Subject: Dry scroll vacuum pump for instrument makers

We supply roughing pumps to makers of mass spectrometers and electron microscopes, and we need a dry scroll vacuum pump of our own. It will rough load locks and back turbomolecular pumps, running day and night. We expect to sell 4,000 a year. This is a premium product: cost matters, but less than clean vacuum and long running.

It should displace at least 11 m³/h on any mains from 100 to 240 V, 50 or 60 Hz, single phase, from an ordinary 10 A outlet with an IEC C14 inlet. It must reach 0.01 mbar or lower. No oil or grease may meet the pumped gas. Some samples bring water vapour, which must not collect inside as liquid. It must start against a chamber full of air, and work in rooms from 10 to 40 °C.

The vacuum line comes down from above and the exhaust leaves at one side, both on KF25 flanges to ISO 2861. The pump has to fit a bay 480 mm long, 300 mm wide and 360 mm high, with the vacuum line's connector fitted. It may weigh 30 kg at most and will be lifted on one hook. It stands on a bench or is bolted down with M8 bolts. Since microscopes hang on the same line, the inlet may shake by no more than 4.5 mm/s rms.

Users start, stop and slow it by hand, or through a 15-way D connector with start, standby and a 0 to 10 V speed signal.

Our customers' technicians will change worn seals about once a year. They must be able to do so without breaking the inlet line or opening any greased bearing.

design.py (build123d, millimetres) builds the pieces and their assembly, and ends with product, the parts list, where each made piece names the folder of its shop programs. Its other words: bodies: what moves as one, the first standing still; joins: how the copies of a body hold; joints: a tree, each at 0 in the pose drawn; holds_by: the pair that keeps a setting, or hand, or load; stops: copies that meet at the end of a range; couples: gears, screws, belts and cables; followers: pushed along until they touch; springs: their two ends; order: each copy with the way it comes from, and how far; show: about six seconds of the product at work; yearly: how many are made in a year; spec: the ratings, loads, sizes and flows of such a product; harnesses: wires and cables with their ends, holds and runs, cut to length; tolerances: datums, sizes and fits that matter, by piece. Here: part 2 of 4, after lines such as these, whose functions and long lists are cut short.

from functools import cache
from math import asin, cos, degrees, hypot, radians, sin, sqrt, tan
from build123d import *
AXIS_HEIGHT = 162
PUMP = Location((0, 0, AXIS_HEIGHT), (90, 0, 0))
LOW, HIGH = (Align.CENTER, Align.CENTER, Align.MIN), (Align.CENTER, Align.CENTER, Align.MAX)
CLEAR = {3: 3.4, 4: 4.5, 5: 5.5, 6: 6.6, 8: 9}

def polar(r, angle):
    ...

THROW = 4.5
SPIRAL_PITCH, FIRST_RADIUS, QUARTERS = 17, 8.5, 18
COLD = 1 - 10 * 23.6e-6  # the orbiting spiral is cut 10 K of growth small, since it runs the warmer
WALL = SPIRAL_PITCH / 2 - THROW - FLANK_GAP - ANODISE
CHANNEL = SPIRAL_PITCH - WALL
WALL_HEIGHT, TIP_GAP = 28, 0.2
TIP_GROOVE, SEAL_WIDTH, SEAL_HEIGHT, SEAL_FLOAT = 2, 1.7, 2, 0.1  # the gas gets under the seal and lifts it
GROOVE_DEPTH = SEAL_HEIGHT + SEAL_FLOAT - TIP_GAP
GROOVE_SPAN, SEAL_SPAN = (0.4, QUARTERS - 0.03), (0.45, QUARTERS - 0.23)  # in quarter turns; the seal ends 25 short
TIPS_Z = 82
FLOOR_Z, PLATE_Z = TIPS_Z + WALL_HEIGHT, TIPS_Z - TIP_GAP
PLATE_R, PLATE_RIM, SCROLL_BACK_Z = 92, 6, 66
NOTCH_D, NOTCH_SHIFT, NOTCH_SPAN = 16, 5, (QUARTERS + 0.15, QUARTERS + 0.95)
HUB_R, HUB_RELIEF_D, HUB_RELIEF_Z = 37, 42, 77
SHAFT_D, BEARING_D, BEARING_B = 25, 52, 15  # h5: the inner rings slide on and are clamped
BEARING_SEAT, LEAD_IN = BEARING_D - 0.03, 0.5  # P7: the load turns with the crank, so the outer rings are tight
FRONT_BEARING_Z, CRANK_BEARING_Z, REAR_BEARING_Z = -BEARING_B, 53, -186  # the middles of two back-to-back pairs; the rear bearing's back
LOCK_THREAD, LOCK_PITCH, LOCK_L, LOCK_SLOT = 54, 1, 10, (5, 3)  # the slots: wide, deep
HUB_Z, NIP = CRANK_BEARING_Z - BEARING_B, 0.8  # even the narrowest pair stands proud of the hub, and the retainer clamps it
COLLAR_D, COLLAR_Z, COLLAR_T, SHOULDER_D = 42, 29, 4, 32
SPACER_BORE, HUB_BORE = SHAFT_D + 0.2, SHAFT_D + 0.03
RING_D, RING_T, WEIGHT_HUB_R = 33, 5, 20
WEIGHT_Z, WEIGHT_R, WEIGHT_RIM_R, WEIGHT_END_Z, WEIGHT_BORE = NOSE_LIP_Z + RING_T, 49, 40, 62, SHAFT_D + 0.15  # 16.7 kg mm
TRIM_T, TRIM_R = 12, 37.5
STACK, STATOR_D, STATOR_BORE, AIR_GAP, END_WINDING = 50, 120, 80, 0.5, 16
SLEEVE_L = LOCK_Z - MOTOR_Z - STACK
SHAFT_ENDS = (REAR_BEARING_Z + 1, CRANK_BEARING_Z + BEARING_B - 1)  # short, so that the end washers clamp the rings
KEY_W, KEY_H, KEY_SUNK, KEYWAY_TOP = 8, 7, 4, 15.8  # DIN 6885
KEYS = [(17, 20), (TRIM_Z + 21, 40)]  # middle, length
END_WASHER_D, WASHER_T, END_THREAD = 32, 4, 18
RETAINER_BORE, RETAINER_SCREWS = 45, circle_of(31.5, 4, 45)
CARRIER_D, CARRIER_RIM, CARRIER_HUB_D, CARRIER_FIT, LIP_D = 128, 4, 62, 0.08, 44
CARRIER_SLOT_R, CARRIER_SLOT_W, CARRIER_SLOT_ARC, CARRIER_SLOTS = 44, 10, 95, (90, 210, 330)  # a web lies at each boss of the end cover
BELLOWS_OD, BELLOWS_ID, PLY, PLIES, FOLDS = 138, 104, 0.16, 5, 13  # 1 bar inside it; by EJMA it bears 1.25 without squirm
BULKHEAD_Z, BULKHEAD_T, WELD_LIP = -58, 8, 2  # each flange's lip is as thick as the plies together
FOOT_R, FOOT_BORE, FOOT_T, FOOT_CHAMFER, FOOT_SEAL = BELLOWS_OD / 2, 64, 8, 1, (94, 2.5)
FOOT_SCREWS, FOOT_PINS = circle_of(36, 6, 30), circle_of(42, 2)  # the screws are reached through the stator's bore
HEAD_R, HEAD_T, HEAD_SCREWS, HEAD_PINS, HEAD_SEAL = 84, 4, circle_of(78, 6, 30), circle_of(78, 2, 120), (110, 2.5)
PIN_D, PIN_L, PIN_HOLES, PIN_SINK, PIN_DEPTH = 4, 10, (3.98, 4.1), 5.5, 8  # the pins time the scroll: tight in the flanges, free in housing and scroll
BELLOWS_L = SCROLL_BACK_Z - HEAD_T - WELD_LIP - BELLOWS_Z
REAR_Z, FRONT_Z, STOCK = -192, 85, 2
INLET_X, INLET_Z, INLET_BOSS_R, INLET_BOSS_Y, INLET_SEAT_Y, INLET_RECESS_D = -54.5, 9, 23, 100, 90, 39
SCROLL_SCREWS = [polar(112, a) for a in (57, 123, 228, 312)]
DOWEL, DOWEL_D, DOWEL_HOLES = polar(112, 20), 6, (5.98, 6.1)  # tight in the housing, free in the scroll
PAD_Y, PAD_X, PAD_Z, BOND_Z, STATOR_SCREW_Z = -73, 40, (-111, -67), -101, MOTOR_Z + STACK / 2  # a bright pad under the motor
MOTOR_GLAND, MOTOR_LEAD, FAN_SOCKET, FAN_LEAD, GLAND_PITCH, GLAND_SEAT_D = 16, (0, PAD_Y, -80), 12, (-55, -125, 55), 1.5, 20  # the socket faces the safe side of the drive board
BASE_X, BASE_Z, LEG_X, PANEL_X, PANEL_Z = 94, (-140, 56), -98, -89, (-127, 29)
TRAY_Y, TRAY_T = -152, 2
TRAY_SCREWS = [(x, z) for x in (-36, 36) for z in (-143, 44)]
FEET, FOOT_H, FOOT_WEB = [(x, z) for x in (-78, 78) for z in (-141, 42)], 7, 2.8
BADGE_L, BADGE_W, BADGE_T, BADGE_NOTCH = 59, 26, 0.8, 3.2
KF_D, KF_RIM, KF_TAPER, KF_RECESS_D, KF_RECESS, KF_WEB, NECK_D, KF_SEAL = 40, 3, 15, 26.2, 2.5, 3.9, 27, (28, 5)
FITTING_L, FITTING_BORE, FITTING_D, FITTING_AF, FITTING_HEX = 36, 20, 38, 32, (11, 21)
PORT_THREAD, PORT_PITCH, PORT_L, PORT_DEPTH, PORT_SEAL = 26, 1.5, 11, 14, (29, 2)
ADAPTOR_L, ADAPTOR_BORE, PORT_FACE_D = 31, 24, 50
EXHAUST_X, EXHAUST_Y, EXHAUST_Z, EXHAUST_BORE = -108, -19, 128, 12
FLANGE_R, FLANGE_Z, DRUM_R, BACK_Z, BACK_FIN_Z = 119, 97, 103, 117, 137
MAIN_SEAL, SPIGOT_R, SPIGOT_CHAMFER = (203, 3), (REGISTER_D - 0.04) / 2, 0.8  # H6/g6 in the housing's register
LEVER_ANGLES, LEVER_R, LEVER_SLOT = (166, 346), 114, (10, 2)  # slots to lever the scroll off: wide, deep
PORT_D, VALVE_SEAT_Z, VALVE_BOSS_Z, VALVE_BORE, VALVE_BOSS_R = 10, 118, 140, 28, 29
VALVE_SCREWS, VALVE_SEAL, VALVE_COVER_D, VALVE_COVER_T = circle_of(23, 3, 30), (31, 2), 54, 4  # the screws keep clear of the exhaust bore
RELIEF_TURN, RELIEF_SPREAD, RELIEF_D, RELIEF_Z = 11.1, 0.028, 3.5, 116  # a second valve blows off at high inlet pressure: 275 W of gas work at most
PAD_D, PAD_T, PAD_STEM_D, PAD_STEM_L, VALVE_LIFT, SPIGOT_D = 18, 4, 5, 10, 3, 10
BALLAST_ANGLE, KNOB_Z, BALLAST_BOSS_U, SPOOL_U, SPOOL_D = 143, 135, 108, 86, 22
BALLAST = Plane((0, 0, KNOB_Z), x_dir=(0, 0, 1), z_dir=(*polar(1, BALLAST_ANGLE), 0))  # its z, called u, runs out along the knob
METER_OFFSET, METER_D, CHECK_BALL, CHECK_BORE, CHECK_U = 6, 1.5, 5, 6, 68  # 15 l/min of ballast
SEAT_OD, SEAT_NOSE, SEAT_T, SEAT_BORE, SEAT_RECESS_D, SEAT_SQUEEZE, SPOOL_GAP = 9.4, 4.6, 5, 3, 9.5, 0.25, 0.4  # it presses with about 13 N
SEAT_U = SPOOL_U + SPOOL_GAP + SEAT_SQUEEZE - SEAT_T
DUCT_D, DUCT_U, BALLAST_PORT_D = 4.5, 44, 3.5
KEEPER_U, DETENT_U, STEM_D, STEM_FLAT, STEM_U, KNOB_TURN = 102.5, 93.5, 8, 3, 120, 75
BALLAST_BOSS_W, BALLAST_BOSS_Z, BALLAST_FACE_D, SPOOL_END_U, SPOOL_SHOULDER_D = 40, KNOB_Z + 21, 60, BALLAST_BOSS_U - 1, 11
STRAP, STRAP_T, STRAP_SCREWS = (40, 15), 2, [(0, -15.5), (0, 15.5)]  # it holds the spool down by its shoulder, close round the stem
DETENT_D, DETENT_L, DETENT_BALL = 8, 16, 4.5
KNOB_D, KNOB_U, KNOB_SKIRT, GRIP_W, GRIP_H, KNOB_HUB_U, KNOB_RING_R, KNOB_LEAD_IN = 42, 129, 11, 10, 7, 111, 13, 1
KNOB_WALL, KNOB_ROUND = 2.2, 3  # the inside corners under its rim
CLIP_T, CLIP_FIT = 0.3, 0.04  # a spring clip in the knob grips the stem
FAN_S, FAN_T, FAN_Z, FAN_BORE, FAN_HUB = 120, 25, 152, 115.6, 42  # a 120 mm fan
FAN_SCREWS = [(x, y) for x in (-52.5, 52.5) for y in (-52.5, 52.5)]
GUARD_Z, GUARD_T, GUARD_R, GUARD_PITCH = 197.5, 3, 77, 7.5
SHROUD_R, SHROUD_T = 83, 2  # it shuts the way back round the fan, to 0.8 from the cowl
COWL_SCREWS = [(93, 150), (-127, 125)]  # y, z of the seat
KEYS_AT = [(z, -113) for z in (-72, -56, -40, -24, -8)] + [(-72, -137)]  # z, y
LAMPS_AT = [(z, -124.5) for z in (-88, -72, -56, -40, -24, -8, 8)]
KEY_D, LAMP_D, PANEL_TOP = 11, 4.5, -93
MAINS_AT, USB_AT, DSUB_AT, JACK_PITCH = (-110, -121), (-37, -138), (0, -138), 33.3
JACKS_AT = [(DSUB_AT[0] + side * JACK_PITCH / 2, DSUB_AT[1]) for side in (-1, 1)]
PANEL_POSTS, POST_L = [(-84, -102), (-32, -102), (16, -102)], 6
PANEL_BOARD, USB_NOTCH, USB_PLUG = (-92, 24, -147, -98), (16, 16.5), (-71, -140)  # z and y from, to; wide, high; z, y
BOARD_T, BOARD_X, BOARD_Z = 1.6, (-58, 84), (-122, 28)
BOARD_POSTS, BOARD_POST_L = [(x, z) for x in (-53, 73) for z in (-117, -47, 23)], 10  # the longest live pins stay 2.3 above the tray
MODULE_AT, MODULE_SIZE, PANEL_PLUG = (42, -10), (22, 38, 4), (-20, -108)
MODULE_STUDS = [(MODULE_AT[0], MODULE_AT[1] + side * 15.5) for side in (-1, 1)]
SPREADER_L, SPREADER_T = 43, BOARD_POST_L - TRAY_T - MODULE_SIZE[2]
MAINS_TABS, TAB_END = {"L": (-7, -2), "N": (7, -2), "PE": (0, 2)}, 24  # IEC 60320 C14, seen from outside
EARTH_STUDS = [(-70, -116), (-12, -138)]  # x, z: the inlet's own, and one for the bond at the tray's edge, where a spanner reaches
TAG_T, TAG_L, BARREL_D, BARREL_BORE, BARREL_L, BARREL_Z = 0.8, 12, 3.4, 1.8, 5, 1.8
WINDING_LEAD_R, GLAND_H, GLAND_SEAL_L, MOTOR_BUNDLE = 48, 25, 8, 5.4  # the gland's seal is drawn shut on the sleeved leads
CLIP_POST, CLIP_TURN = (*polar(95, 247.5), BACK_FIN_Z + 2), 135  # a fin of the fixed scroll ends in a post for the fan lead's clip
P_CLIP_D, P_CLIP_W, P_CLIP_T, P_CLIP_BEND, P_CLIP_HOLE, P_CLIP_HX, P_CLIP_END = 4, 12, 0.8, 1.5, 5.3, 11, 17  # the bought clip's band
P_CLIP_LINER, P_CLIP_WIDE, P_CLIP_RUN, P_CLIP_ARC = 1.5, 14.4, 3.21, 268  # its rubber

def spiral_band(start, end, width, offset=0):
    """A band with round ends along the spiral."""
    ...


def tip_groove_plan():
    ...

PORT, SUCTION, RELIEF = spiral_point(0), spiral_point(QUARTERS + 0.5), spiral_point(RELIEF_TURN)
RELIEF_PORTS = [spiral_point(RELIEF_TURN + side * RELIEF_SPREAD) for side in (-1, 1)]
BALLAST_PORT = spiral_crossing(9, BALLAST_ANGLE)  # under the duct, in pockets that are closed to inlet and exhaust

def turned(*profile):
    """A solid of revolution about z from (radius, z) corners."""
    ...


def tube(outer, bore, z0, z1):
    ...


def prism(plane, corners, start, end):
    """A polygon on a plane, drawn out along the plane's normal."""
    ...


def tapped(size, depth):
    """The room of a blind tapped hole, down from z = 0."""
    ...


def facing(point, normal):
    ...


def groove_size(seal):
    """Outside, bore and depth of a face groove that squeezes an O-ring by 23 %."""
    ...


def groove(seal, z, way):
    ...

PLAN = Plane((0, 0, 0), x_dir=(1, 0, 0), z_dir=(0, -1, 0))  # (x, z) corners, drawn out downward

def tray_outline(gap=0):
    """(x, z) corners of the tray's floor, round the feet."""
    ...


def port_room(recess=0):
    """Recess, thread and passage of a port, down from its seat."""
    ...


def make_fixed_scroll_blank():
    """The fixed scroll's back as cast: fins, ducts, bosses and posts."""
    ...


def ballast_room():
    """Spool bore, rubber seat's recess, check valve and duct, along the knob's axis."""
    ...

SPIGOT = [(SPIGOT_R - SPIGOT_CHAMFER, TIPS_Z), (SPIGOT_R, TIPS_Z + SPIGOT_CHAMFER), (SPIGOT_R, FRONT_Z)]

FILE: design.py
SPOOL_SCREWS = [(KEEPER_U, 4), (DETENT_U, DETENT_D)]  # place, thread
POST_THREADS = [([(x, y, FAN_Z) for x, y in FAN_SCREWS], 4, 12), ([(0, y, z) for y, z in COWL_SCREWS], 5, 12), ([CLIP_POST], 5, 14)]  # places, thread, depth


def make_fixed_scroll():
    ballast = ballast_room()
    with BuildPart() as scroll:
        add(make_fixed_scroll_blank())
        add(turned((0, TIPS_Z), *SPIGOT, (150, FRONT_Z), (150, 70), (0, 70)), mode=Mode.SUBTRACT)
        with BuildSketch(Plane.XY.offset(FRONT_Z)):
            for angle in LEVER_ANGLES:
                SlotCenterPoint(polar(FLANGE_R, angle), polar(LEVER_R, angle), LEVER_SLOT[0])
        extrude(amount=LEVER_SLOT[1], mode=Mode.SUBTRACT)
        add(groove(MAIN_SEAL, FRONT_Z, 1), mode=Mode.SUBTRACT)
        with BuildSketch(Plane.XY.offset(TIPS_Z)):
            add(spiral_band(0, QUARTERS + 1, CHANNEL))
        extrude(amount=WALL_HEIGHT, mode=Mode.SUBTRACT)
        with BuildSketch(Plane.XY.offset(TIPS_Z)):
            add(tip_groove_plan(), rotation=180)
        extrude(amount=GROOVE_DEPTH, mode=Mode.SUBTRACT)
        with BuildSketch(Plane.XY.offset(VALVE_BOSS_Z)):
            SlotCenterPoint((PORT + RELIEF) / 2, RELIEF, 2 * VALVE_BOSS_R + 2)
        extrude(amount=5, mode=Mode.SUBTRACT)
        for valve, floor in ((PORT, FLOOR_Z - 1), (RELIEF, RELIEF_Z)):
            with Locations((valve.X, valve.Y, VALVE_BOSS_Z)):
                CounterBoreHole(PORT_D / 2, VALVE_BORE / 2, VALVE_BOSS_Z - VALVE_SEAT_Z, VALVE_BOSS_Z - floor)
                with Locations(*VALVE_SCREWS):
                    add(tapped(4, 9), mode=Mode.SUBTRACT)
        with Locations(*[(p.X, p.Y, FLOOR_Z) for p in RELIEF_PORTS]):
            Cylinder(RELIEF_D / 2, RELIEF_Z - FLOOR_Z, align=LOW, mode=Mode.SUBTRACT)
        for places, size, depth in POST_THREADS:
            with Locations(*places):
                Cylinder(7.5, 5, align=LOW, mode=Mode.SUBTRACT)
                add(tapped(size, depth), mode=Mode.SUBTRACT)
        with Locations(*[(x, y, FLANGE_Z + 1) for x, y in SCROLL_SCREWS]):
            CounterBoreHole(CLEAR[6] / 2, 5.5, 2, 20)
        with Locations(facing((*DOWEL, FRONT_Z), (0, 0, -1))):
            Hole(DOWEL_HOLES[1] / 2, FLANGE_Z - FRONT_Z + 1)
        with Locations(facing((EXHAUST_X, EXHAUST_Y, EXHAUST_Z), (-1, 0, 0))):
            Cylinder(PORT_FACE_D / 2, 10, align=LOW, mode=Mode.SUBTRACT)
            add(port_room(), mode=Mode.SUBTRACT)
            Cylinder(EXHAUST_BORE / 2, RELIEF.X - EXHAUST_X, align=HIGH, mode=Mode.SUBTRACT)
        with Locations(BALLAST.location * Pos(0, 0, BALLAST_BOSS_U)):
            Cylinder(BALLAST_FACE_D / 2, 10, align=LOW, mode=Mode.SUBTRACT)
            with Locations(*STRAP_SCREWS):
                add(tapped(4, 8), mode=Mode.SUBTRACT)
        add(ballast, mode=Mode.SUBTRACT)
        with Locations(facing((BALLAST_PORT.X, BALLAST_PORT.Y, FLOOR_Z), (0, 0, -1))):
            Hole(BALLAST_PORT_D / 2, KNOB_Z - METER_OFFSET - FLOOR_Z)
        for u, size in SPOOL_SCREWS:
            with Locations((*polar(u, BALLAST_ANGLE), BALLAST_BOSS_Z)):
                Hole(size / 2, BALLAST_BOSS_Z - KNOB_Z)
    return scroll.part


def make_orbiting_scroll():
    with BuildPart() as scroll:
        with BuildSketch(Plane.XZ):
            Polygon((0, HUB_RELIEF_Z), (HUB_RELIEF_D / 2, HUB_RELIEF_Z), (HUB_RELIEF_D / 2, HUB_Z + 2 * BEARING_B), (BEARING_SEAT / 2, HUB_Z + 2 * BEARING_B), (BEARING_SEAT / 2, HUB_Z + NIP + LEAD_IN), (BEARING_SEAT / 2 + LEAD_IN, HUB_Z + NIP), (HUB_R, HUB_Z + NIP),
                    (HUB_R, SCROLL_BACK_Z), (HEAD_R + 1, SCROLL_BACK_Z), (PLATE_R, PLATE_Z - PLATE_RIM), (PLATE_R, PLATE_Z), (0, PLATE_Z), align=None)
        revolve(axis=Axis.Z)
        with BuildSketch(Plane.XY.offset(PLATE_Z)):
            add(spiral_band(0, QUARTERS, WALL))
            scale(by=COLD, about=(0, 0, 0))
        extrude(amount=WALL_HEIGHT)
        with BuildSketch(Plane.XY.offset(PLATE_Z + WALL_HEIGHT)):
            add(tip_groove_plan())
        extrude(amount=-GROOVE_DEPTH, mode=Mode.SUBTRACT)
        add(groove(HEAD_SEAL, SCROLL_BACK_Z, 1), mode=Mode.SUBTRACT)
        with Locations(*[(x, y, SCROLL_BACK_Z) for x, y in HEAD_PINS]):
            Cylinder(PIN_HOLES[1] / 2, PIN_DEPTH, align=LOW, mode=Mode.SUBTRACT)
        with BuildSketch(Plane.XY.offset(PLATE_Z)):  # the gas enters the channel through this notch
            add(spiral_band(*NOTCH_SPAN, NOTCH_D, NOTCH_SHIFT))
        extrude(amount=SCROLL_BACK_Z - PLATE_Z, mode=Mode.SUBTRACT)
        for places, z, size in ((RETAINER_SCREWS, HUB_Z + NIP, 4), (HEAD_SCREWS, SCROLL_BACK_Z, 5)):
            with Locations(*[facing((x, y, z), (0, 0, -1)) for x, y in places]):
                add(tapped(size, 9), mode=Mode.SUBTRACT)
    return scroll.part


def make_tip_seal():
    with BuildPart() as seal:
        with BuildSketch():
            add(spiral_band(*SEAL_SPAN, SEAL_WIDTH))
        extrude(amount=SEAL_HEIGHT)
    return seal.part


def make_bellows():
    """Its plies are seamed together at both ends and butt welded by laser to the flanges' lips, in a jig that pins both flanges in line."""
    return tube(BELLOWS_OD, BELLOWS_ID, 0, BELLOWS_L)


def weld_lip(z, way):
    """(radius, z) corners of the lip on a flange's face, from inside out."""
    inside, outside, top = BELLOWS_OD / 2 - PLY * PLIES, BELLOWS_OD / 2, z + way * WELD_LIP
    return [(inside, z), (inside, top), (outside, top), (outside, z)]


def make_bellows_foot():
    bore = FOOT_BORE / 2
    with BuildPart() as foot:
        add(turned((bore + FOOT_CHAMFER, 0), (bore, FOOT_CHAMFER), (bore, FOOT_T), *weld_lip(FOOT_T, 1)[:3], (FOOT_R, 0)))
        for places, d in ((FOOT_SCREWS, 4), (FOOT_PINS, PIN_HOLES[0])):
            with Locations(*places):
                Hole(d / 2)
    return foot.part


def make_bellows_head():
    with BuildPart() as head:
        add(turned((BELLOWS_ID / 2, 0), (BELLOWS_ID / 2, -HEAD_T), *weld_lip(-HEAD_T, -1), (HEAD_R, -HEAD_T), (HEAD_R, 0)))
        for places, d in ((HEAD_SCREWS, CLEAR[5]), (HEAD_PINS, PIN_HOLES[0])):
            with Locations(*places):
                Hole(d / 2)
    return head.part


def make_lock_ring():
    """Screwed into the nose from behind, with thread lock; slotted for a tubular spanner."""
    r = LOCK_THREAD / 2
    with BuildPart() as ring:
        add(turned((RETAINER_BORE / 2, 0), (r, 0), (r, LOCK_L - 0.7), (r - 0.7, LOCK_L), (RETAINER_BORE / 2, LOCK_L)))
        with PolarLocations(0, 2, angular_range=180):
            Box(LOCK_THREAD + 2, *LOCK_SLOT, align=LOW, mode=Mode.SUBTRACT)
    return ring.part


def make_crankshaft():
    rear, front = SHAFT_ENDS
    with BuildPart() as shaft:
        r = SHAFT_D / 2
        add(turned((0, rear), (r - 0.5, rear), (r, rear + 0.5), (r, COLLAR_Z), (COLLAR_D / 2, COLLAR_Z), (COLLAR_D / 2, COLLAR_Z + COLLAR_T), (0, COLLAR_Z + COLLAR_T)))
        with Locations((0, THROW)):
            add(turned((0, COLLAR_Z), (SHOULDER_D / 2, COLLAR_Z), (SHOULDER_D / 2, HUB_Z), (r, HUB_Z), (r, front - 0.5), (r - 0.5, front), (0, front)))
        with Locations((0, THROW, front), facing((0, 0, rear), (0, 0, -1))):
            add(tapped(8, END_THREAD), mode=Mode.SUBTRACT)
        with BuildSketch(PLAN.offset(KEY_SUNK - r)):
            for z, length in KEYS:
                with Locations((0, z)):
                    SlotOverall(length, KEY_W, rotation=90)
        extrude(amount=-10, mode=Mode.SUBTRACT)
    return shaft.part


def keyed_bore(d):
    with BuildSketch() as bore:
        Circle(d / 2)
        Rectangle(KEY_W, KEYWAY_TOP, align=(Align.CENTER, Align.MIN))
    return bore.sketch


def weight_sections():
    """The counterweight's plate and its rim: halves of circles about the crank pin, on the side away from it."""
    with BuildSketch() as rim:
        with Locations((0, THROW)):
            Circle(WEIGHT_R)
        half = Rectangle(2 * WEIGHT_R, WEIGHT_R, align=(Align.CENTER, Align.MAX), mode=Mode.INTERSECT) & rim.sketch
        with Locations((0, THROW)):
            Circle(WEIGHT_RIM_R, mode=Mode.SUBTRACT)
    with BuildSketch() as plate:
        add(half)
        Circle(WEIGHT_HUB_R)
        add(keyed_bore(WEIGHT_BORE), mode=Mode.SUBTRACT)
    return plate.sketch, rim.sketch


def make_counterweight():
    """Its rim reaches forward between the scroll's hub and the bellows."""
    with BuildPart() as weight:
        for section, end in zip(weight_sections(), (COLLAR_Z, WEIGHT_END_Z)):
            with BuildSketch(Plane.XY.offset(WEIGHT_Z)):
                add(section)
            extrude(amount=end - WEIGHT_Z)
    return weight.part


def make_trim_weight():
    """On the crank's side, it cancels the couple of scroll and counterweight."""
    with BuildPart() as weight:
        with BuildSketch():
            Circle(TRIM_R)
            Rectangle(2 * TRIM_R, TRIM_R, align=(Align.CENTER, Align.MIN), mode=Mode.INTERSECT)
            Circle(WEIGHT_HUB_R)
            add(keyed_bore(HUB_BORE), mode=Mode.SUBTRACT)
        extrude(amount=TRIM_T)
    return weight.part


def make_setting_ring():
    return tube(RING_D, SPACER_BORE, 0, RING_T)


def make_spacer_sleeve():
    return tube(RING_D, SPACER_BORE, 0, SLEEVE_L)


def make_end_washer():
    return tube(END_WASHER_D, CLEAR[8], 0, WASHER_T)


def make_retainer():
    with BuildPart() as retainer:
        add(tube(2 * HUB_R + 2, RETAINER_BORE, 0, WASHER_T))
        with Locations(*RETAINER_SCREWS):
            Hole(CLEAR[4] / 2)
    return retainer.part


def make_bearing_carrier():
    """Its three webs flex along the shaft as the housing grows, so that the rear bearing need not slide."""
    rim, seat, top = (CARRIER_D + CARRIER_FIT) / 2, REAR_BEARING_Z - REAR_Z, REAR_BEARING_Z - REAR_Z + BEARING_B
    with BuildPart() as carrier:
        add(turned((LIP_D / 2, 0), (rim, 0), (rim, CARRIER_RIM), (CARRIER_HUB_D / 2, CARRIER_RIM), (CARRIER_HUB_D / 2, top),
                   (BEARING_SEAT / 2 + LEAD_IN, top), (BEARING_SEAT / 2, top - LEAD_IN), (BEARING_SEAT / 2, seat), (LIP_D / 2, seat)))
        with BuildSketch():
            for middle in CARRIER_SLOTS:
                SlotArc(Edge.make_circle(CARRIER_SLOT_R, start_angle=middle - CARRIER_SLOT_ARC / 2, end_angle=middle + CARRIER_SLOT_ARC / 2), CARRIER_SLOT_W)
        extrude(amount=CARRIER_RIM, mode=Mode.SUBTRACT)
    return carrier.part


PAD_GUIDE_D, PAD_GUIDE_END = 5.5, 3
SPIGOT_L = VALVE_BOSS_Z - VALVE_SEAT_Z - PAD_T - VALVE_LIFT
VALVE_SPRING = (0.8, 12.5, VALVE_BOSS_Z - VALVE_SEAT_Z - PAD_T)  # wire, outside, fitted length
CHECK_BALL_U = SEAT_U - sqrt(CHECK_BALL ** 2 - SEAT_BORE ** 2) / 2
CHECK_SPRING = (0.35, 5.3, CHECK_BALL_U - 1 - CHECK_U)


def make_valve_cover():
    with BuildPart() as cover:
        guide = PAD_GUIDE_D / 2
        add(turned((0, VALVE_COVER_T), (VALVE_COVER_D / 2, VALVE_COVER_T), (VALVE_COVER_D / 2, 0), (SPIGOT_D / 2, 0), (SPIGOT_D / 2, -SPIGOT_L), (guide, -SPIGOT_L), (guide, -PAD_GUIDE_END), (0, -PAD_GUIDE_END)))
        add(groove(VALVE_SEAL, 0, 1), mode=Mode.SUBTRACT)
        with Locations(*VALVE_SCREWS):
            Hole(CLEAR[4] / 2)
    return cover.part


def make_valve_pad():
    return turned((0, 0), (PAD_D / 2, 0), (PAD_D / 2, PAD_T), (PAD_STEM_D / 2, PAD_T), (PAD_STEM_D / 2 - 0.15, PAD_T + PAD_STEM_L), (0, PAD_T + PAD_STEM_L))


def spring(wire, outside, length):
    return tube(outside, outside - 2 * wire, 0, length)


def make_valve_spring():
    return spring(*VALVE_SPRING)


def make_check_spring():
    return spring(*CHECK_SPRING)

def make_ballast_seat():
    """Its narrow nose seals on the spool's face; its back is the check ball's seat."""
    return turned((SEAT_BORE / 2, 0), (SEAT_OD / 2, 0), (SEAT_OD / 2, SEAT_T / 2), (SEAT_NOSE / 2, SEAT_T), (SEAT_BORE / 2, SEAT_T))


DOG_D, DIMPLE = 2.5, 2  # the keeper screw's point; depth of a 90 degree dimple
TRACK_R, TRACK_W, TRACK_SPAN, TRACK_U = 10.1, 4, (2.5, KNOB_TURN - 2.5), KEEPER_U - DOG_D / 2 - 0.5
SPOOL_R, METER_AT, METER_RELIEF = SPOOL_D / 2 - 0.04, polar(METER_OFFSET, 180 + KNOB_TURN), (3, 16)
SPOOL_STEM = [(STEM_D / 2 - LEAD_IN, STEM_U), (STEM_D / 2, STEM_U - LEAD_IN), (STEM_D / 2, BALLAST_BOSS_U), (SPOOL_SHOULDER_D / 2, BALLAST_BOSS_U), (SPOOL_SHOULDER_D / 2, SPOOL_END_U), (SPOOL_R, SPOOL_END_U)]


def make_ballast_spool():
    r = SPOOL_R
    with BuildPart() as spool:
        add(turned((0, SPOOL_U + SPOOL_GAP), (r, SPOOL_U + SPOOL_GAP), *SPOOL_STEM[::-1], (0, STEM_U)))
        with BuildSketch(Plane.XY.offset(TRACK_U)):  # the keeper screw stops the spool at this track's ends
            SlotArc(Edge.make_circle(TRACK_R, start_angle=TRACK_SPAN[0], end_angle=TRACK_SPAN[1]), TRACK_W)
        extrude(amount=BALLAST_BOSS_U - TRACK_U, mode=Mode.SUBTRACT)
        with Locations((STEM_FLAT, 0, KNOB_HUB_U - 0.5)):
            Box(5, 10, 20, align=(Align.MIN, Align.CENTER, Align.MIN), mode=Mode.SUBTRACT)
        with Locations((*METER_AT, BALLAST_BOSS_U)):
            CounterBoreHole(METER_D / 2, METER_RELIEF[0] / 2, METER_RELIEF[1])
        with Locations(*[facing((*polar(r, a), DETENT_U), (*polar(1, a), 0)) for a in (0, KNOB_TURN)]):
            add(turned((0, -DIMPLE), (DIMPLE + 1, 1), (0, 1)), mode=Mode.SUBTRACT)
    return spool.part


def make_spool_strap():
    with BuildPart() as strap:
        with BuildSketch():
            RectangleRounded(*STRAP[::-1], 3)
            Circle(STEM_D / 2 + 0.2, mode=Mode.SUBTRACT)
            with Locations(*STRAP_SCREWS):
                Circle(CLEAR[4] / 2, mode=Mode.SUBTRACT)
        extrude(amount=STRAP_T)
    return strap.part


def stem_section(grown, squeeze=0):
    """The stem's D section, so much larger all round, its flat so much closer."""
    with BuildSketch() as section:
        Circle(STEM_D / 2 + grown)
        with Locations((STEM_FLAT + grown - squeeze, 0)):
            Rectangle(5, 10, align=(Align.MIN, Align.CENTER), mode=Mode.SUBTRACT)
    return section.sketch


def knob_solid(wall):
    """The knob's outside, or less a wall its hollow; the grip lies along x."""
    r, low = KNOB_D / 2 - wall, -KNOB_SKIRT - wall
    with BuildPart() as grip:
        with BuildSketch(Plane.XY.offset(-4)):
            SlotOverall(2 * r - 1.5 - 2.5 * wall, GRIP_W + 1 - 2 * wall)
        extrude(amount=GRIP_H + 4, taper=3)
        with Locations(Location((0, 0, GRIP_H - 70), (90, 0, 0))):
            Cylinder(70 - wall, 30, mode=Mode.INTERSECT)
    with BuildPart() as knob:
        add(turned((0, low), (r, low), (r - 0.3, -3 - wall), (r - 3.5, -wall), (0, -wall)))
        if wall:
            fillet(knob.edges().filter_by(GeomType.CIRCLE).sort_by(Axis.Z)[1:], KNOB_ROUND)
        add(grip.part)
    return knob.part


def make_ballast_knob():
    hub = KNOB_HUB_U - KNOB_U
    with BuildPart() as knob:
        add(knob_solid(0))
        add(turned((KNOB_RING_R - 0.6, 0), (KNOB_RING_R + 0.6, 0), (KNOB_RING_R + 0.3, 0.4), (KNOB_RING_R - 0.3, 0.4)))
        add(knob_solid(KNOB_WALL), mode=Mode.SUBTRACT)
        add(turned((0, hub), (6, hub), (6.4, -1.5), (0, -1.5)))
        add(turned((0, -1.5), (6.4, -1.5), (6.6, GRIP_H), (0, GRIP_H)) & knob_solid(1.5))
        with BuildSketch(Plane.XY.offset(hub)):
            add(stem_section(CLIP_T - CLIP_FIT), rotation=-KNOB_TURN)
        extrude(amount=STEM_U - KNOB_HUB_U, mode=Mode.SUBTRACT)
        add(turned((0, hub), (STEM_D / 2 + CLIP_T + 0.3, hub), (STEM_D / 2 + CLIP_T + 0.1, hub + KNOB_LEAD_IN), (0, hub + KNOB_LEAD_IN)), mode=Mode.SUBTRACT)
        add(turned((0, STEM_U - KNOB_U), (2.7, STEM_U - KNOB_U), (2.4, GRIP_H - 2.5), (0, GRIP_H - 2.5)), mode=Mode.SUBTRACT)
    return knob.part


def kf_flange(z, way):
    """(radius, z) corners of a KF25 flange from its recess round to its neck; way is where it faces."""
    back = KF_RIM + (KF_D - NECK_D) / 2 * tan(radians(KF_TAPER))
    return [(KF_RECESS_D / 2, z - way * KF_RECESS), (KF_RECESS_D / 2, z), (KF_D / 2, z), (KF_D / 2, z - way * KF_RIM), (NECK_D / 2, z - way * back)]


PORT_RELIEF = (23.6, 3)  # across, long


def make_port_fitting():
    low, high = FITTING_HEX
    with BuildPart() as fitting:
        add(turned((FITTING_BORE / 2, -PORT_L), (FITTING_BORE / 2, FITTING_L - KF_RECESS), *kf_flange(FITTING_L, 1), (NECK_D / 2, high), (FITTING_AF / 2, high), (FITTING_D / 2 - 1, high - 2), (FITTING_D / 2 - 1, low),
                   (FITTING_D / 2, low), (FITTING_D / 2, 0), (PORT_RELIEF[0] / 2, 0), (PORT_RELIEF[0] / 2, -PORT_RELIEF[1]), (PORT_THREAD / 2, -PORT_RELIEF[1]), (PORT_THREAD / 2, 1 - PORT_L), (PORT_THREAD / 2 - 1, -PORT_L)))
        add(groove(PORT_SEAL, 0, 1), mode=Mode.SUBTRACT)
        with BuildSketch(Plane.XY.offset(low)):
            Circle(FITTING_D)
            Rectangle(FITTING_AF, FITTING_AF, mode=Mode.SUBTRACT)  # four spanner flats
        extrude(amount=high - low, mode=Mode.SUBTRACT)
    return fitting.part


def make_hose_adaptor():
    return turned((ADAPTOR_BORE / 2, KF_RECESS), *kf_flange(0, -1), (NECK_D / 2, ADAPTOR_L - 0.5), (NECK_D / 2 - 0.5, ADAPTOR_L), (ADAPTOR_BORE / 2, ADAPTOR_L))


def make_fan_guard():
    """Rings and spokes on four legs; it parts on the rings' back."""
    leg = GUARD_Z - FAN_Z - FAN_T - SHROUD_T
    with BuildPart() as spoke:
        with BuildSketch():
            SlotOverall(2 * GUARD_R - 1, 2.6)
        extrude(amount=GUARD_T + 0.5, taper=3)
    rings = [turned((r - 2.2, 0), (r, 0), (r - 0.3, GUARD_T), (r - 1.9, GUARD_T)) for r in [GUARD_R - k * GUARD_PITCH for k in range(8)]]
    with BuildPart() as guard:
        add([*rings, turned((0, 0), (18, 0), (17.6, GUARD_T + 1), (0, GUARD_T + 1)), *[Rot(0, 0, a) * spoke.part for a in (0, 45, 90, 135)]])
        with Locations(*FAN_SCREWS):
            add(turned((0, -leg), (4, -leg), (4.5, 0), (4.3, GUARD_T + 1), (0, GUARD_T + 1)))
            add(turned((0, -leg), (2.45, -leg), (2.2, GUARD_T + 1), (0, GUARD_T + 1)), mode=Mode.SUBTRACT)
    return guard.part


def make_fan_shroud():
    with BuildPart() as shroud:
        add(tube(2 * SHROUD_R, FAN_BORE, 0, SHROUD_T))
        with Locations(*FAN_SCREWS):
            Hole(CLEAR[4] / 2)
    return shroud.part


def make_badge():
    with BuildPart() as badge:
        with BuildSketch():
            SlotOverall(BADGE_L, BADGE_W)
            with Locations((BADGE_L / 2, 0)):
                SlotOverall(2 * BADGE_NOTCH, BADGE_NOTCH, mode=Mode.SUBTRACT)
        extrude(amount=BADGE_T)
    return badge.part


PANEL = Plane((PANEL_X, 0, 0), x_dir=(0, 0, 1), z_dir=(-1, 0, 0))  # the panel's face: (z, y), outward
TRAY_BEND, TRAY_CORNER, STANDOFF_D = 2, 2, 4.2
MAINS_CUT, USB_CUT, DSUB_CUT = (27.5, 20), (13, 12), (27, 10.5)  # for IEC 60320 C14, USB B and a 15-way D plug
USB_L, FAN_PLUG_L = 17, 30


def panel_holes():
    with BuildSketch() as holes:
        for places, d in ((KEYS_AT, KEY_D + 0.6), (LAMPS_AT, LAMP_D + 0.5), (PANEL_POSTS, STANDOFF_D), (JACKS_AT, 3.2)):
            with Locations(*places):
                Circle(d / 2)
        for place, size in ((MAINS_AT, MAINS_CUT), (USB_AT, USB_CUT), (DSUB_AT, DSUB_CUT)):
            with Locations(place):
                RectangleRounded(*size, 1)
    return holes.sketch


def floor_holes():
    return [(p, CLEAR[4]) for p in TRAY_SCREWS] + [(p, STANDOFF_D) for p in BOARD_POSTS] + [(p, 3) for p in MODULE_STUDS] + [(p, 4) for p in EARTH_STUDS]


def make_drive_tray():
    """The bay's floor, bent up into the control panel."""
    outer, first, last = TRAY_BEND + TRAY_T, tray_outline()[0][1], tray_outline()[-1][1]
    with BuildPart() as tray:
        with BuildSketch(PLAN.offset(-TRAY_Y - TRAY_T)):
            Polygon(*[(max(x, PANEL_X + outer), z) for x, z in tray_outline()], align=None)
            fillet([v for v in vertices() if v.X > PANEL_X + outer + 1], TRAY_CORNER)
            for place, d in floor_holes():
                with Locations(place):
                    Circle(d / 2, mode=Mode.SUBTRACT)
        extrude(amount=TRAY_T, dir=(0, -1, 0))
        with BuildSketch(Plane.XY.offset(first)):
            with BuildLine():
                FilletPolyline((PANEL_X + outer + 1, TRAY_Y), (PANEL_X, TRAY_Y), (PANEL_X, PANEL_TOP), (PANEL_X + TRAY_T, PANEL_TOP), (PANEL_X + TRAY_T, TRAY_Y + TRAY_T), (PANEL_X + outer + 1, TRAY_Y + TRAY_T),
                               radius=[0, outer, 0, 0, TRAY_BEND, 0], close=True)
            make_face()
        extrude(amount=last - first, dir=(0, 0, 1))
        with BuildSketch(PANEL):
            add(panel_holes())
        extrude(amount=-TRAY_T, mode=Mode.SUBTRACT)
    return tray.part


KEYPAD_DEEP, KEY_POCKET, LAMP_POCKET, KEY_WEB, SWITCH_H = POST_L - TRAY_T, 13.5, 4.4, 0.7, 2.4


def make_keypad():
    """Clear silicone between panel and board: the keys press switches, the pips carry the lamps' light."""
    with BuildPart() as keypad:
        with BuildSketch():
            with Locations((-40, -117.5)):
                RectangleRounded(106, 26, 2)
            with Locations((KEYS_AT[-1][0], KEYS_AT[-1][1] + 1)):
                RectangleRounded(16, 18, 2)
        extrude(amount=-KEYPAD_DEEP)
        for places, d, pocket, roof in ((KEYS_AT, KEY_D, KEY_POCKET, -KEY_WEB), (LAMPS_AT, LAMP_D, LAMP_POCKET, SWITCH_H - KEYPAD_DEEP)):
            with Locations(*places):
                add(turned((0, 0), (d / 2, 0), (d / 2 - 0.1, TRAY_T + 0.3), (d / 2 - 0.8, TRAY_T + 0.9), (0, TRAY_T + 0.9)))
                add(turned((0, -KEYPAD_DEEP), (pocket / 2, -KEYPAD_DEEP), (pocket / 2 - 0.1, roof), (0, roof)), mode=Mode.SUBTRACT)
        with Locations(*KEYS_AT):  # each key hangs in a thin web, with a pill just over its switch
            add(turned((0, SWITCH_H - KEYPAD_DEEP), (2, SWITCH_H - KEYPAD_DEEP), (2.3, 0), (0, 0)))
    return keypad.part


def rectangle(x0, x1, y0, y1):
    return [(x0, y0), (x1, y0), (x1, y1), (x0, y1)]


def panel_board_outline():
    """Notched for the USB socket, which sits in the panel."""
    first, *others = rectangle(*PANEL_BOARD)
    left, right, low, high = USB_AT[0] - USB_NOTCH[0] / 2, USB_AT[0] + USB_NOTCH[0] / 2, first[1], first[1] + USB_NOTCH[1]
    return [first, (left, low), (left, high - 1), (left + 1, high), (right - 1, high), (right, high - 1), (right, low), *others]


def board(corners, holes):
    with BuildPart() as pcb:
        with BuildSketch():
            Polygon(*corners, align=None)
            with Locations(*holes):
                Circle(1.6, mode=Mode.SUBTRACT)
        extrude(amount=BOARD_T)
    return pcb.part


def make_panel_board():
    return board(panel_board_outline(), PANEL_POSTS)


def make_drive_board():
    return board(rectangle(*BOARD_X, -BOARD_Z[1], -BOARD_Z[0]), [(x, -z) for x, z in BOARD_POSTS + MODULE_STUDS])


def module_block(*size):
    with BuildPart() as block:
        Box(*size, align=LOW)
        with Locations(*[(0, z - MODULE_AT[1]) for _, z in MODULE_STUDS]):
            Hole(CLEAR[3] / 2)
    return block.part


def make_heat_spreader():
    """Carries the power module's heat down to the tray."""
    return module_block(MODULE_SIZE[0], SPREADER_L, SPREADER_T)


# Bought parts
def cap_screw(size, length, button=False):
    """ISO 4762, or ISO 7380 with a button head."""
    across, high, key = {3: (5.7, 1.65, 2), 4: (7.6, 2.2, 2.5), 8: (14, 4.4, 5)}[size] if button else {4: (7, 4, 3), 5: (8.5, 5, 4), 6: (10, 6, 5)}[size]
    head = [(across / 2, 0.2 * high), (0.38 * across, 0.7 * high), (0.22 * across, high)] if button else [(across / 2, 0.9 * high), (0.45 * across, high)]
    with BuildPart() as screw:
        add(turned((0, -length), (0.39 * size, -length), (size / 2, 0.11 * size - length), (size / 2, 0), (across / 2, 0), *head, (0, high)))
        with BuildSketch(Plane.XY.offset(high)):
            RegularPolygon(key / 2, 6, major_radius=False)
        extrude(amount=-0.55 * high, mode=Mode.SUBTRACT)
    return screw.part


def dowel(d, length):
    """ISO 2338."""
    return turned((0, 0), (0.4 * d, 0), (d / 2, 0.1 * d), (d / 2, length - 0.1 * d), (0.4 * d, length), (0, length))


def o_ring(seal, z=0, way=0):
    """An O-ring at its free size, midway in a groove that is cut from z."""
    bore, cord = seal
    return Pos(0, 0, z + way * groove_size(seal)[2] / 2) * Torus((bore + cord) / 2, cord / 2)


BALL_D, BALL_R, REAR_RING_D = 8.4, (SHAFT_D + BEARING_D) / 4, 33.6


def make_outer_ring():
    with BuildPart() as ring:
        r, b = BEARING_D / 2, BEARING_B
        add(turned((BALL_R + 1.7, 0), (r - 1, 0), (r, 1), (r, b - 1), (r - 1, b), (BALL_R + 3.9, b), (BALL_R + 3.9, b / 2), (BALL_R + 1.7, b / 2)))
        with Locations((0, 0, b / 2)):
            Torus(BALL_R, 0.52 * BALL_D, mode=Mode.SUBTRACT)
        for z in (0.3, b - 0.8):
            add(tube(BEARING_D - 3, 2 * BALL_R - 4.6, z, z + 0.5))  # the seals
    return ring.part


def make_rear_outer_ring():
    r, b = BEARING_D / 2, BEARING_B
    return turned((REAR_RING_D / 2, 0.3), (23, 0.3), (23, 0), (r - 1, 0), (r, 1), (r, b - 1), (r - 1, b), (23, b), (23, b - 0.3), (REAR_RING_D / 2, b - 0.3))


def make_inner_ring():
    with BuildPart() as ring:
        r, b = SHAFT_D / 2, BEARING_B
        add(turned((r, 1), (r + 1, 0), (BALL_R - 2.5, 0), (BALL_R - 2.5, b), (r + 1, b), (r, b - 1)))
        add(tube(2 * BALL_R + 2, 2 * BALL_R - 2, 1, b - 1))  # the cage
        with Locations((0, 0, b / 2)):
            with PolarLocations(BALL_R, 12):
                Sphere(BALL_D / 2)
    return ring.part


def make_stator():
    a, b, bore = -END_WINDING, STACK + END_WINDING, STATOR_BORE / 2
    return turned((bore, 0), (bore + 3, 0), (bore + 3, a + 3), (bore + 6, a), (51, a), (55, a + 4), (55, 0), (STATOR_D / 2, 0), (STATOR_D / 2, STACK), (55, STACK), (55, b - 4), (51, b), (bore + 6, b), (bore + 3, b - 3), (bore + 3, STACK), (bore, STACK))


def make_rotor():
    with BuildPart() as rotor:
        add(tube(STATOR_BORE - 2 * AIR_GAP, HUB_BORE, 0, STACK))
        Box(KEY_W, KEYWAY_TOP, STACK, align=(Align.CENTER, Align.MIN, Align.MIN), mode=Mode.SUBTRACT)
    return rotor.part


def key(z, length):
    with BuildPart() as bar:
        with BuildSketch(PLAN.offset(KEY_SUNK - SHAFT_D / 2)):
            with Locations((0, z)):
                SlotOverall(length, KEY_W, rotation=90)
        extrude(amount=-KEY_H)
    return bar.part


def make_fan_frame():
    with BuildPart() as frame:
        with BuildSketch(Plane.XY, Plane.XY.offset(FAN_T - 4)):
            RectangleRounded(FAN_S, FAN_S, 6.3)
        extrude(amount=4)
        Cylinder(FAN_S / 2 - 0.2, FAN_T, align=LOW)
        with Locations(*FAN_SCREWS):
            Cylinder(4.5, FAN_T, align=LOW)
            Hole(4.3 / 2)
        Hole(FAN_BORE / 2)
        Cylinder(FAN_HUB / 2, 3.4, align=LOW)
        with PolarLocations(0, 2, angular_range=180):
            Box(FAN_BORE + 1, 4.4, 3.4, align=LOW)
    return frame.part


def make_fan_rotor():
    with BuildPart() as rotor:
        add(turned((0, 3.8), (FAN_HUB / 2, 3.8), (FAN_HUB / 2, FAN_T - 2), (FAN_HUB / 2 - 1.5, FAN_T - 0.5), (0, FAN_T - 0.5)))
        with Locations(*[Rot(0, 0, 360 * k / 7) * Location((36.5, 0, 14), (48, 0, 0)) for k in range(7)]):
            Box(38, 23, 1.4)
    return rotor.part


def make_eye_bolt():
    with BuildPart() as bolt:
        add(turned((0, -13), (3.3, -13), (4, -12.3), (4, 0), (10, 0), (10, 3), (3, 7), (0, 7)))
        with Locations(Location((0, 0, 18), (90, 0, 0))):
            Torus(14, 4)
    return bolt.part


CLAMP_D, CLAMP_H, CLAMP_BORE, CLAMP_BOLT, CLAMP_HINGE, CLAMP_PIN_D = 55, 16, 32, 35, (-31, 8), 3
CLAMP_PINS = [CLAMP_HINGE, (CLAMP_HINGE[0], -CLAMP_HINGE[1]), (CLAMP_BOLT, CLAMP_HINGE[1])]


def make_clamp_half():
    """Half of a KF25 clamp: hinge at -x, forked lug at +x."""
    wide = lambda r: KF_WEB / 2 + KF_RIM + 0.02 + tan(radians(KF_TAPER)) * (KF_D / 2 - r)
    with BuildPart() as half:
        Cylinder(CLAMP_D / 2, CLAMP_H)
        chamfer(half.edges().filter_by(GeomType.CIRCLE), 1.5)
        with Locations((CLAMP_BOLT - 3, 6.5, 0), (CLAMP_HINGE[0] + 3, CLAMP_HINGE[1], 0)):
            Box(18, 11, CLAMP_H - 1)
        with Locations((CLAMP_BOLT + 7, 0, 0), (CLAMP_HINGE[0] - 7, 0, 0)):
            Box(20, 40, 5.2, mode=Mode.SUBTRACT)
        with Locations(*CLAMP_PINS):
            Hole(CLAMP_PIN_D / 2 - 0.015)
        r = KF_D / 2 + 2
        add(turned((0, -9), (CLAMP_BORE / 2, -9), (CLAMP_BORE / 2, -wide(CLAMP_BORE / 2)), (r, -wide(r)), (r, wide(r)), (CLAMP_BORE / 2, wide(CLAMP_BORE / 2)), (CLAMP_BORE / 2, 9), (0, 9)), mode=Mode.SUBTRACT)
        split(bisect_by=Plane.XZ.offset(-1), keep=Keep.BOTTOM)
    return half.part


def make_clamp_bolt():
    """The swing bolt with its wing nut, along y."""
    with BuildPart() as bolt:
        with Locations(Rot(90, 0, 0)):
            add(turned((0, -6), (2.5, -6), (2.5, 12), (6, 12), (6, 13), (5.3, 13), (4.5, 23), (2.5, 23), (2.5, 40), (0, 40)))
        with BuildSketch(Plane.YZ):
            for side in (1, -1):
                with Locations((-22, side * 9)):
                    SlotOverall(17, 11.5, rotation=-side * 60)
        extrude(amount=1.4, both=True)
        with Locations((0, CLAMP_HINGE[1])):
            Cylinder(2.9, 5.1)
            Hole(CLAMP_PIN_D / 2)
    return bolt.part


def make_clamp_link():
    with BuildPart() as link:
        with BuildSketch():
            SlotCenterToCenter(2 * CLAMP_HINGE[1], 5.8, rotation=90)
            with GridLocations(1, 2 * CLAMP_HINGE[1], 1, 2):
                Circle(CLAMP_PIN_D / 2, mode=Mode.SUBTRACT)
        extrude(amount=2.5, both=True)
    return link.part


def make_clamp_pin():
    top = (CLAMP_H - 1) / 2
    return turned((0, -top), (CLAMP_PIN_D / 2, -top), (CLAMP_PIN_D / 2, top), (2.4, top), (1.8, top + 0.8), (0, top + 1))


def make_centring_ring():
    a = KF_WEB / 2
    return turned((12, -4), (13, -4), (13, -a), (14, -a), (14, a), (13, a), (13, 4), (12, 4))


def make_strainer():
    """A gauze cup's rim and floor; the mesh is drawn coarse."""
    with BuildPart() as strainer:
        r, rim = (PORT_THREAD - PORT_PITCH) / 2 + 0.1, PORT_DEPTH + 2 - PORT_L  # sprung into the bore; 0.5 short of the fitting, which must seat on its seal
        add(turned((0, 0), (r, 0), (r, rim), (r - 0.5, rim), (r - 0.5, 0.5), (0, 0.5)))
        with GridLocations(4.2, 4.2, 4, 4):
            Box(3.6, 3.6, 1.2, mode=Mode.SUBTRACT)
    return strainer.part


def make_shaft_plug():
    return turned((0, 2.6), (9, 2.2), (13.25, 0.6), (13.25, 0), (10.95, 0), (10.95, -3.1), (11.4, -3.6), (10.4, -9), (9.7, -9), (9.7, 0), (0, 0))


def make_foot():
    return turned((2.15, 0), (10, 0), (9, 1 - FOOT_H), (8, -FOOT_H), (4.5, -FOOT_H), (4.5, -FOOT_WEB), (2.15, -FOOT_WEB))


def make_mains_inlet():
    """IEC 60320 C14, snapped into a 2 mm panel."""
    with BuildPart() as inlet:
        Box(31, 24, 3, align=LOW)
        with BuildSketch():
            RectangleRounded(MAINS_CUT[0] - 0.4, MAINS_CUT[1] - 0.4, 2.3)
        extrude(amount=-16)
        add(prism(Plane.XY, [(-12.3, -8.3), (12.3, -8.3), (12.3, 3.3), (7.3, 8.3), (-7.3, 8.3), (-12.3, 3.3)], -13.5, 3), mode=Mode.SUBTRACT)
        with Locations(*[(*tab, -TAB_END) for tab in MAINS_TABS.values()]):
            Box(0.8, 6.3, 9, align=LOW)
            with Locations((0, 0, 10)):
                Box(2, 4, 15.5, align=LOW)
        for side in (1, -1):
            add(prism(Plane.XZ, [(side * 13.25, -2.1), (side * 14.5, -2.1), (side * 13.25, -9)], -4, 4))
    return inlet.part


def make_logic_socket():
    """15-way D plug, its flange against the back of the panel, with holes for two hexagon posts."""
    with BuildPart() as socket:
        Box(39, 12.5, KEYPAD_DEEP, align=HIGH)
        with BuildSketch():
            Trapezoid(26, 9, 80, rotation=180)
            fillet(vertices(), 2)
            offset(amount=-0.5, mode=Mode.SUBTRACT)
        extrude(amount=6)
        with Locations(*[((k - 7) * 1.37, 1.4 * (-1) ** k, 0) for k in range(15)]):
            Cylinder(0.5, 5, align=LOW)
        with GridLocations(JACK_PITCH, 1, 2, 1):
            Hole(1.5)
    return socket.part


def make_jack_post():
    with BuildPart() as post:
        with BuildSketch():
            RegularPolygon(2.4, 6, major_radius=False)
            Circle(1.2, mode=Mode.SUBTRACT)
        extrude(amount=4.5)
        add(turned((0, -5), (1.5, -5), (1.5, 0.5), (0, 0.5)))
    return post.part


def make_usb_socket():
    """USB B, snapped into a 2 mm panel; the plug enters 9 deep."""
    wide, high = USB_CUT
    with BuildPart() as socket:
        Box(wide + 1.5, high + 1.5, 1, align=LOW)
        with BuildSketch():
            RectangleRounded(wide - 0.4, high - 0.4, 1)
        extrude(amount=1 - USB_L)
        with Locations((0, 0, 1)):
            Box(8.5, 7.8, 9, align=HIGH, mode=Mode.SUBTRACT)
        Box(5.6, 3.2, 9, align=HIGH)
        for side in (1, -1):
            add(prism(Plane.XZ, [(side * (wide / 2 - 0.5), -2.1), (side * (wide / 2 + 0.5), -2.1), (side * (wide / 2 - 0.5), -8)], -2.5, 2.5))
    return socket.part


def make_earth_tag():
    """A ring with a crimp barrel; the wire leaves along x."""
    with BuildPart() as tag:
        add(tube(8, 4.3, 0, TAG_T))
        with Locations((5.5, 0, 0)):
            Box(5, BARREL_D, TAG_T, align=LOW)
        with Locations(facing((TAG_L, 0, BARREL_Z), (-1, 0, 0))):
            add(tube(BARREL_D, BARREL_BORE, 0, BARREL_L))
    return tag.part


def make_p_clip_band():
    r, b = P_CLIP_D / 2 + P_CLIP_LINER + P_CLIP_T / 2, P_CLIP_BEND + P_CLIP_T / 2  # to the middle of the band: the loop, the upper leg's bend
    zl, zu = r + P_CLIP_T / 2, 1.5 * P_CLIP_T + 0.2
    fall = asin((zl - zu - b) / (r + b))
    xb = (r + b) * cos(fall)
    deg = degrees(fall)
    with BuildPart() as band:
        with BuildLine(Plane.XZ) as path:
            Line((P_CLIP_END, P_CLIP_T / 2), (0, P_CLIP_T / 2))
            CenterArc((0, zl), r, -90, -270 - deg)
            CenterArc((xb, zu + b), b, 180 - deg, 90 + deg)
            Line((xb, zu), (P_CLIP_END, zu))
        with BuildSketch(Plane(origin=(P_CLIP_END, 0, P_CLIP_T / 2), x_dir=(0, 1, 0), z_dir=(-1, 0, 0))):
            Rectangle(P_CLIP_W, P_CLIP_T)
        sweep(path=path.line)
        with Locations((P_CLIP_HX, 0)):
            Cylinder(P_CLIP_HOLE / 2, 10, mode=Mode.SUBTRACT)
        fillet(band.edges().filter_by(Axis.Z).group_by(Axis.X)[-1], 0.4 * P_CLIP_W)  # the legs' rounded ends
    return band.part


def make_p_clip_liner():
    r = P_CLIP_D / 2 + P_CLIP_LINER  # the band's inside
    zl = r + P_CLIP_T
    with BuildPart() as liner:
        with BuildSketch(Plane.YZ) as channel:  # a channel that grips the band's edges
            with Locations((0, (P_CLIP_T + P_CLIP_LINER - 0.8) / 2)):
                Rectangle(P_CLIP_WIDE, P_CLIP_T + P_CLIP_LINER + 0.8)
            with Locations((0, P_CLIP_T / 2)):
                Rectangle(P_CLIP_W + 0.1, P_CLIP_T + 0.1, mode=Mode.SUBTRACT)
            with Locations((0, -0.5)):
                Rectangle(P_CLIP_W - 4, 1.2, mode=Mode.SUBTRACT)
        extrude(amount=P_CLIP_RUN)
        revolve(channel.sketch, axis=Axis((0, 0, zl), (0, 1, 0)), revolution_arc=P_CLIP_ARC)
        split(bisect_by=Plane.XY)  # the screw presses the lips flat on the face below
    return liner.part


def nut(size, across, high):
    with BuildPart() as body:
        with BuildSketch():
            RegularPolygon(across / 2, 6, major_radius=False)
            Circle(size / 2, mode=Mode.SUBTRACT)
        extrude(amount=high)
    return body.part


def gland(size, across, high, bore, grip):
    """A cable gland, its thread down from z = 0."""
    cap, r = 0.56 * across, size / 2
    with BuildPart() as body:
        add(nut(bore, across, 3.5))
        add(turned((bore / 2, -8), (r, -8), (r, 5.5), (cap, 5.5), (cap, high - 5), (0.4 * across, high), (grip / 2, high), (grip / 2, high - GLAND_SEAL_L), (bore / 2, high - GLAND_SEAL_L - 2)))
    return body.part


def make_fan_socket():
    with BuildPart() as socket:
        add(nut(7, 15, 3.5))
        add(turned((0, -8), (FAN_SOCKET / 2, -8), (FAN_SOCKET / 2, 0), (5, 0), (5, 10), (3.5, 10), (3.5, 0), (0, 0)))
    return socket.part


def make_fan_plug():
    return turned((0, 2), (3.5, 2), (3.5, 10), (5.5, 10), (5.5, 22), (3, FAN_PLUG_L), (0, FAN_PLUG_L))


def make_plunger_body():
    r, ball = DETENT_D / 2, DETENT_BALL / 2
    with BuildPart() as body:
        add(turned((ball - 0.05, 0), (r - 0.6, 0), (r, -0.6), (r, -DETENT_L), (0, -DETENT_L), (0, -10), (ball + 0.05, -10), (ball + 0.05, -0.3), (ball - 0.05, -0.3)))
        with Locations((0, 0, -DETENT_L)):
            Box(DETENT_D, 1.2, 3, mode=Mode.SUBTRACT)
    return body.part


def make_knob_clip():
    """A D-shaped sleeve; its flat side is a leaf, drawn into the stem that it presses on."""
    with BuildPart() as clip:
        with BuildSketch():
            add(stem_section(CLIP_T))
            add(stem_section(0, CLIP_FIT), mode=Mode.SUBTRACT)
        extrude(amount=STEM_U - KNOB_HUB_U - KNOB_LEAD_IN)
    return clip.part


def make_vented_screw():
    with BuildPart() as screw:
        add(cap_screw(5, 12))
        Hole(0.65)
    return screw.part


def world(x, y, z):
    """A point of the pump's frame in the room."""
    return [round(x, 3), round(-z, 3), round(AXIS_HEIGHT + y, 3)]


def on_knob(x, y, u):
    return world(*BALLAST.from_local_coords((x, y, u)))


FLIP = Rot(180, 0, 0)
CRANK = PUMP * Pos(0, THROW)
INLET = PUMP * Location(Plane((INLET_X, INLET_SEAT_Y, INLET_Z), x_dir=(0.7, 0, 0.7), z_dir=(0, 1, 0)))
JOINT = PUMP * Location(Plane((INLET_X, INLET_SEAT_Y + FITTING_L + KF_WEB / 2, INLET_Z), x_dir=(0.1, 0, 1), z_dir=(0, 1, 0)))
EXHAUST = PUMP * Location(Plane((EXHAUST_X, EXHAUST_Y, EXHAUST_Z), x_dir=(0, 0.7, 0.7), z_dir=(-1, 0, 0)))
KNOB, VALVES, FASCIA = PUMP * BALLAST.location, [PUMP * Pos(PORT), PUMP * Pos(RELIEF)], PUMP * PANEL.location
FLOOR = PUMP * Location(Plane((0, TRAY_Y, 0), x_dir=(1, 0, 0), z_dir=(0, 1, 0)))  # its y is the pump's -z
STUDS, BOND = [FLOOR * Pos(x, -z) for x, z in EARTH_STUDS], PUMP * Location(Plane((0, PAD_Y, BOND_Z), x_dir=(1, 0, 0), z_dir=(0, -1, 0)))
LOCK_T, NUT_T = 0.5, 3.2
EARTH_SEATS = [*[stud * Location((0, 0, TRAY_T), (0, 0, turn)) for stud, turn in zip(STUDS, (-90, 0))], BOND]  # from the inlet, on to the housing, and there
CLIP_SEAT = PUMP * Location(CLIP_POST, (0, 0, CLIP_TURN))
CLIP = CLIP_SEAT * Pos(-P_CLIP_HX, 0)

if __name__ == "__main__":
    outer_ring, inner_ring, fitting, tip_seal, badge, clamp_half = make_outer_ring(), make_inner_ring(), make_port_fitting(), make_tip_seal(), make_badge(), make_clamp_half()
    setting_ring, end_washer, standoff, foot, jack_post, clamp_pin = make_setting_ring(), make_end_washer(), tube(STANDOFF_D, 3, 0, POST_L), make_foot(), make_jack_post(), make_clamp_pin()
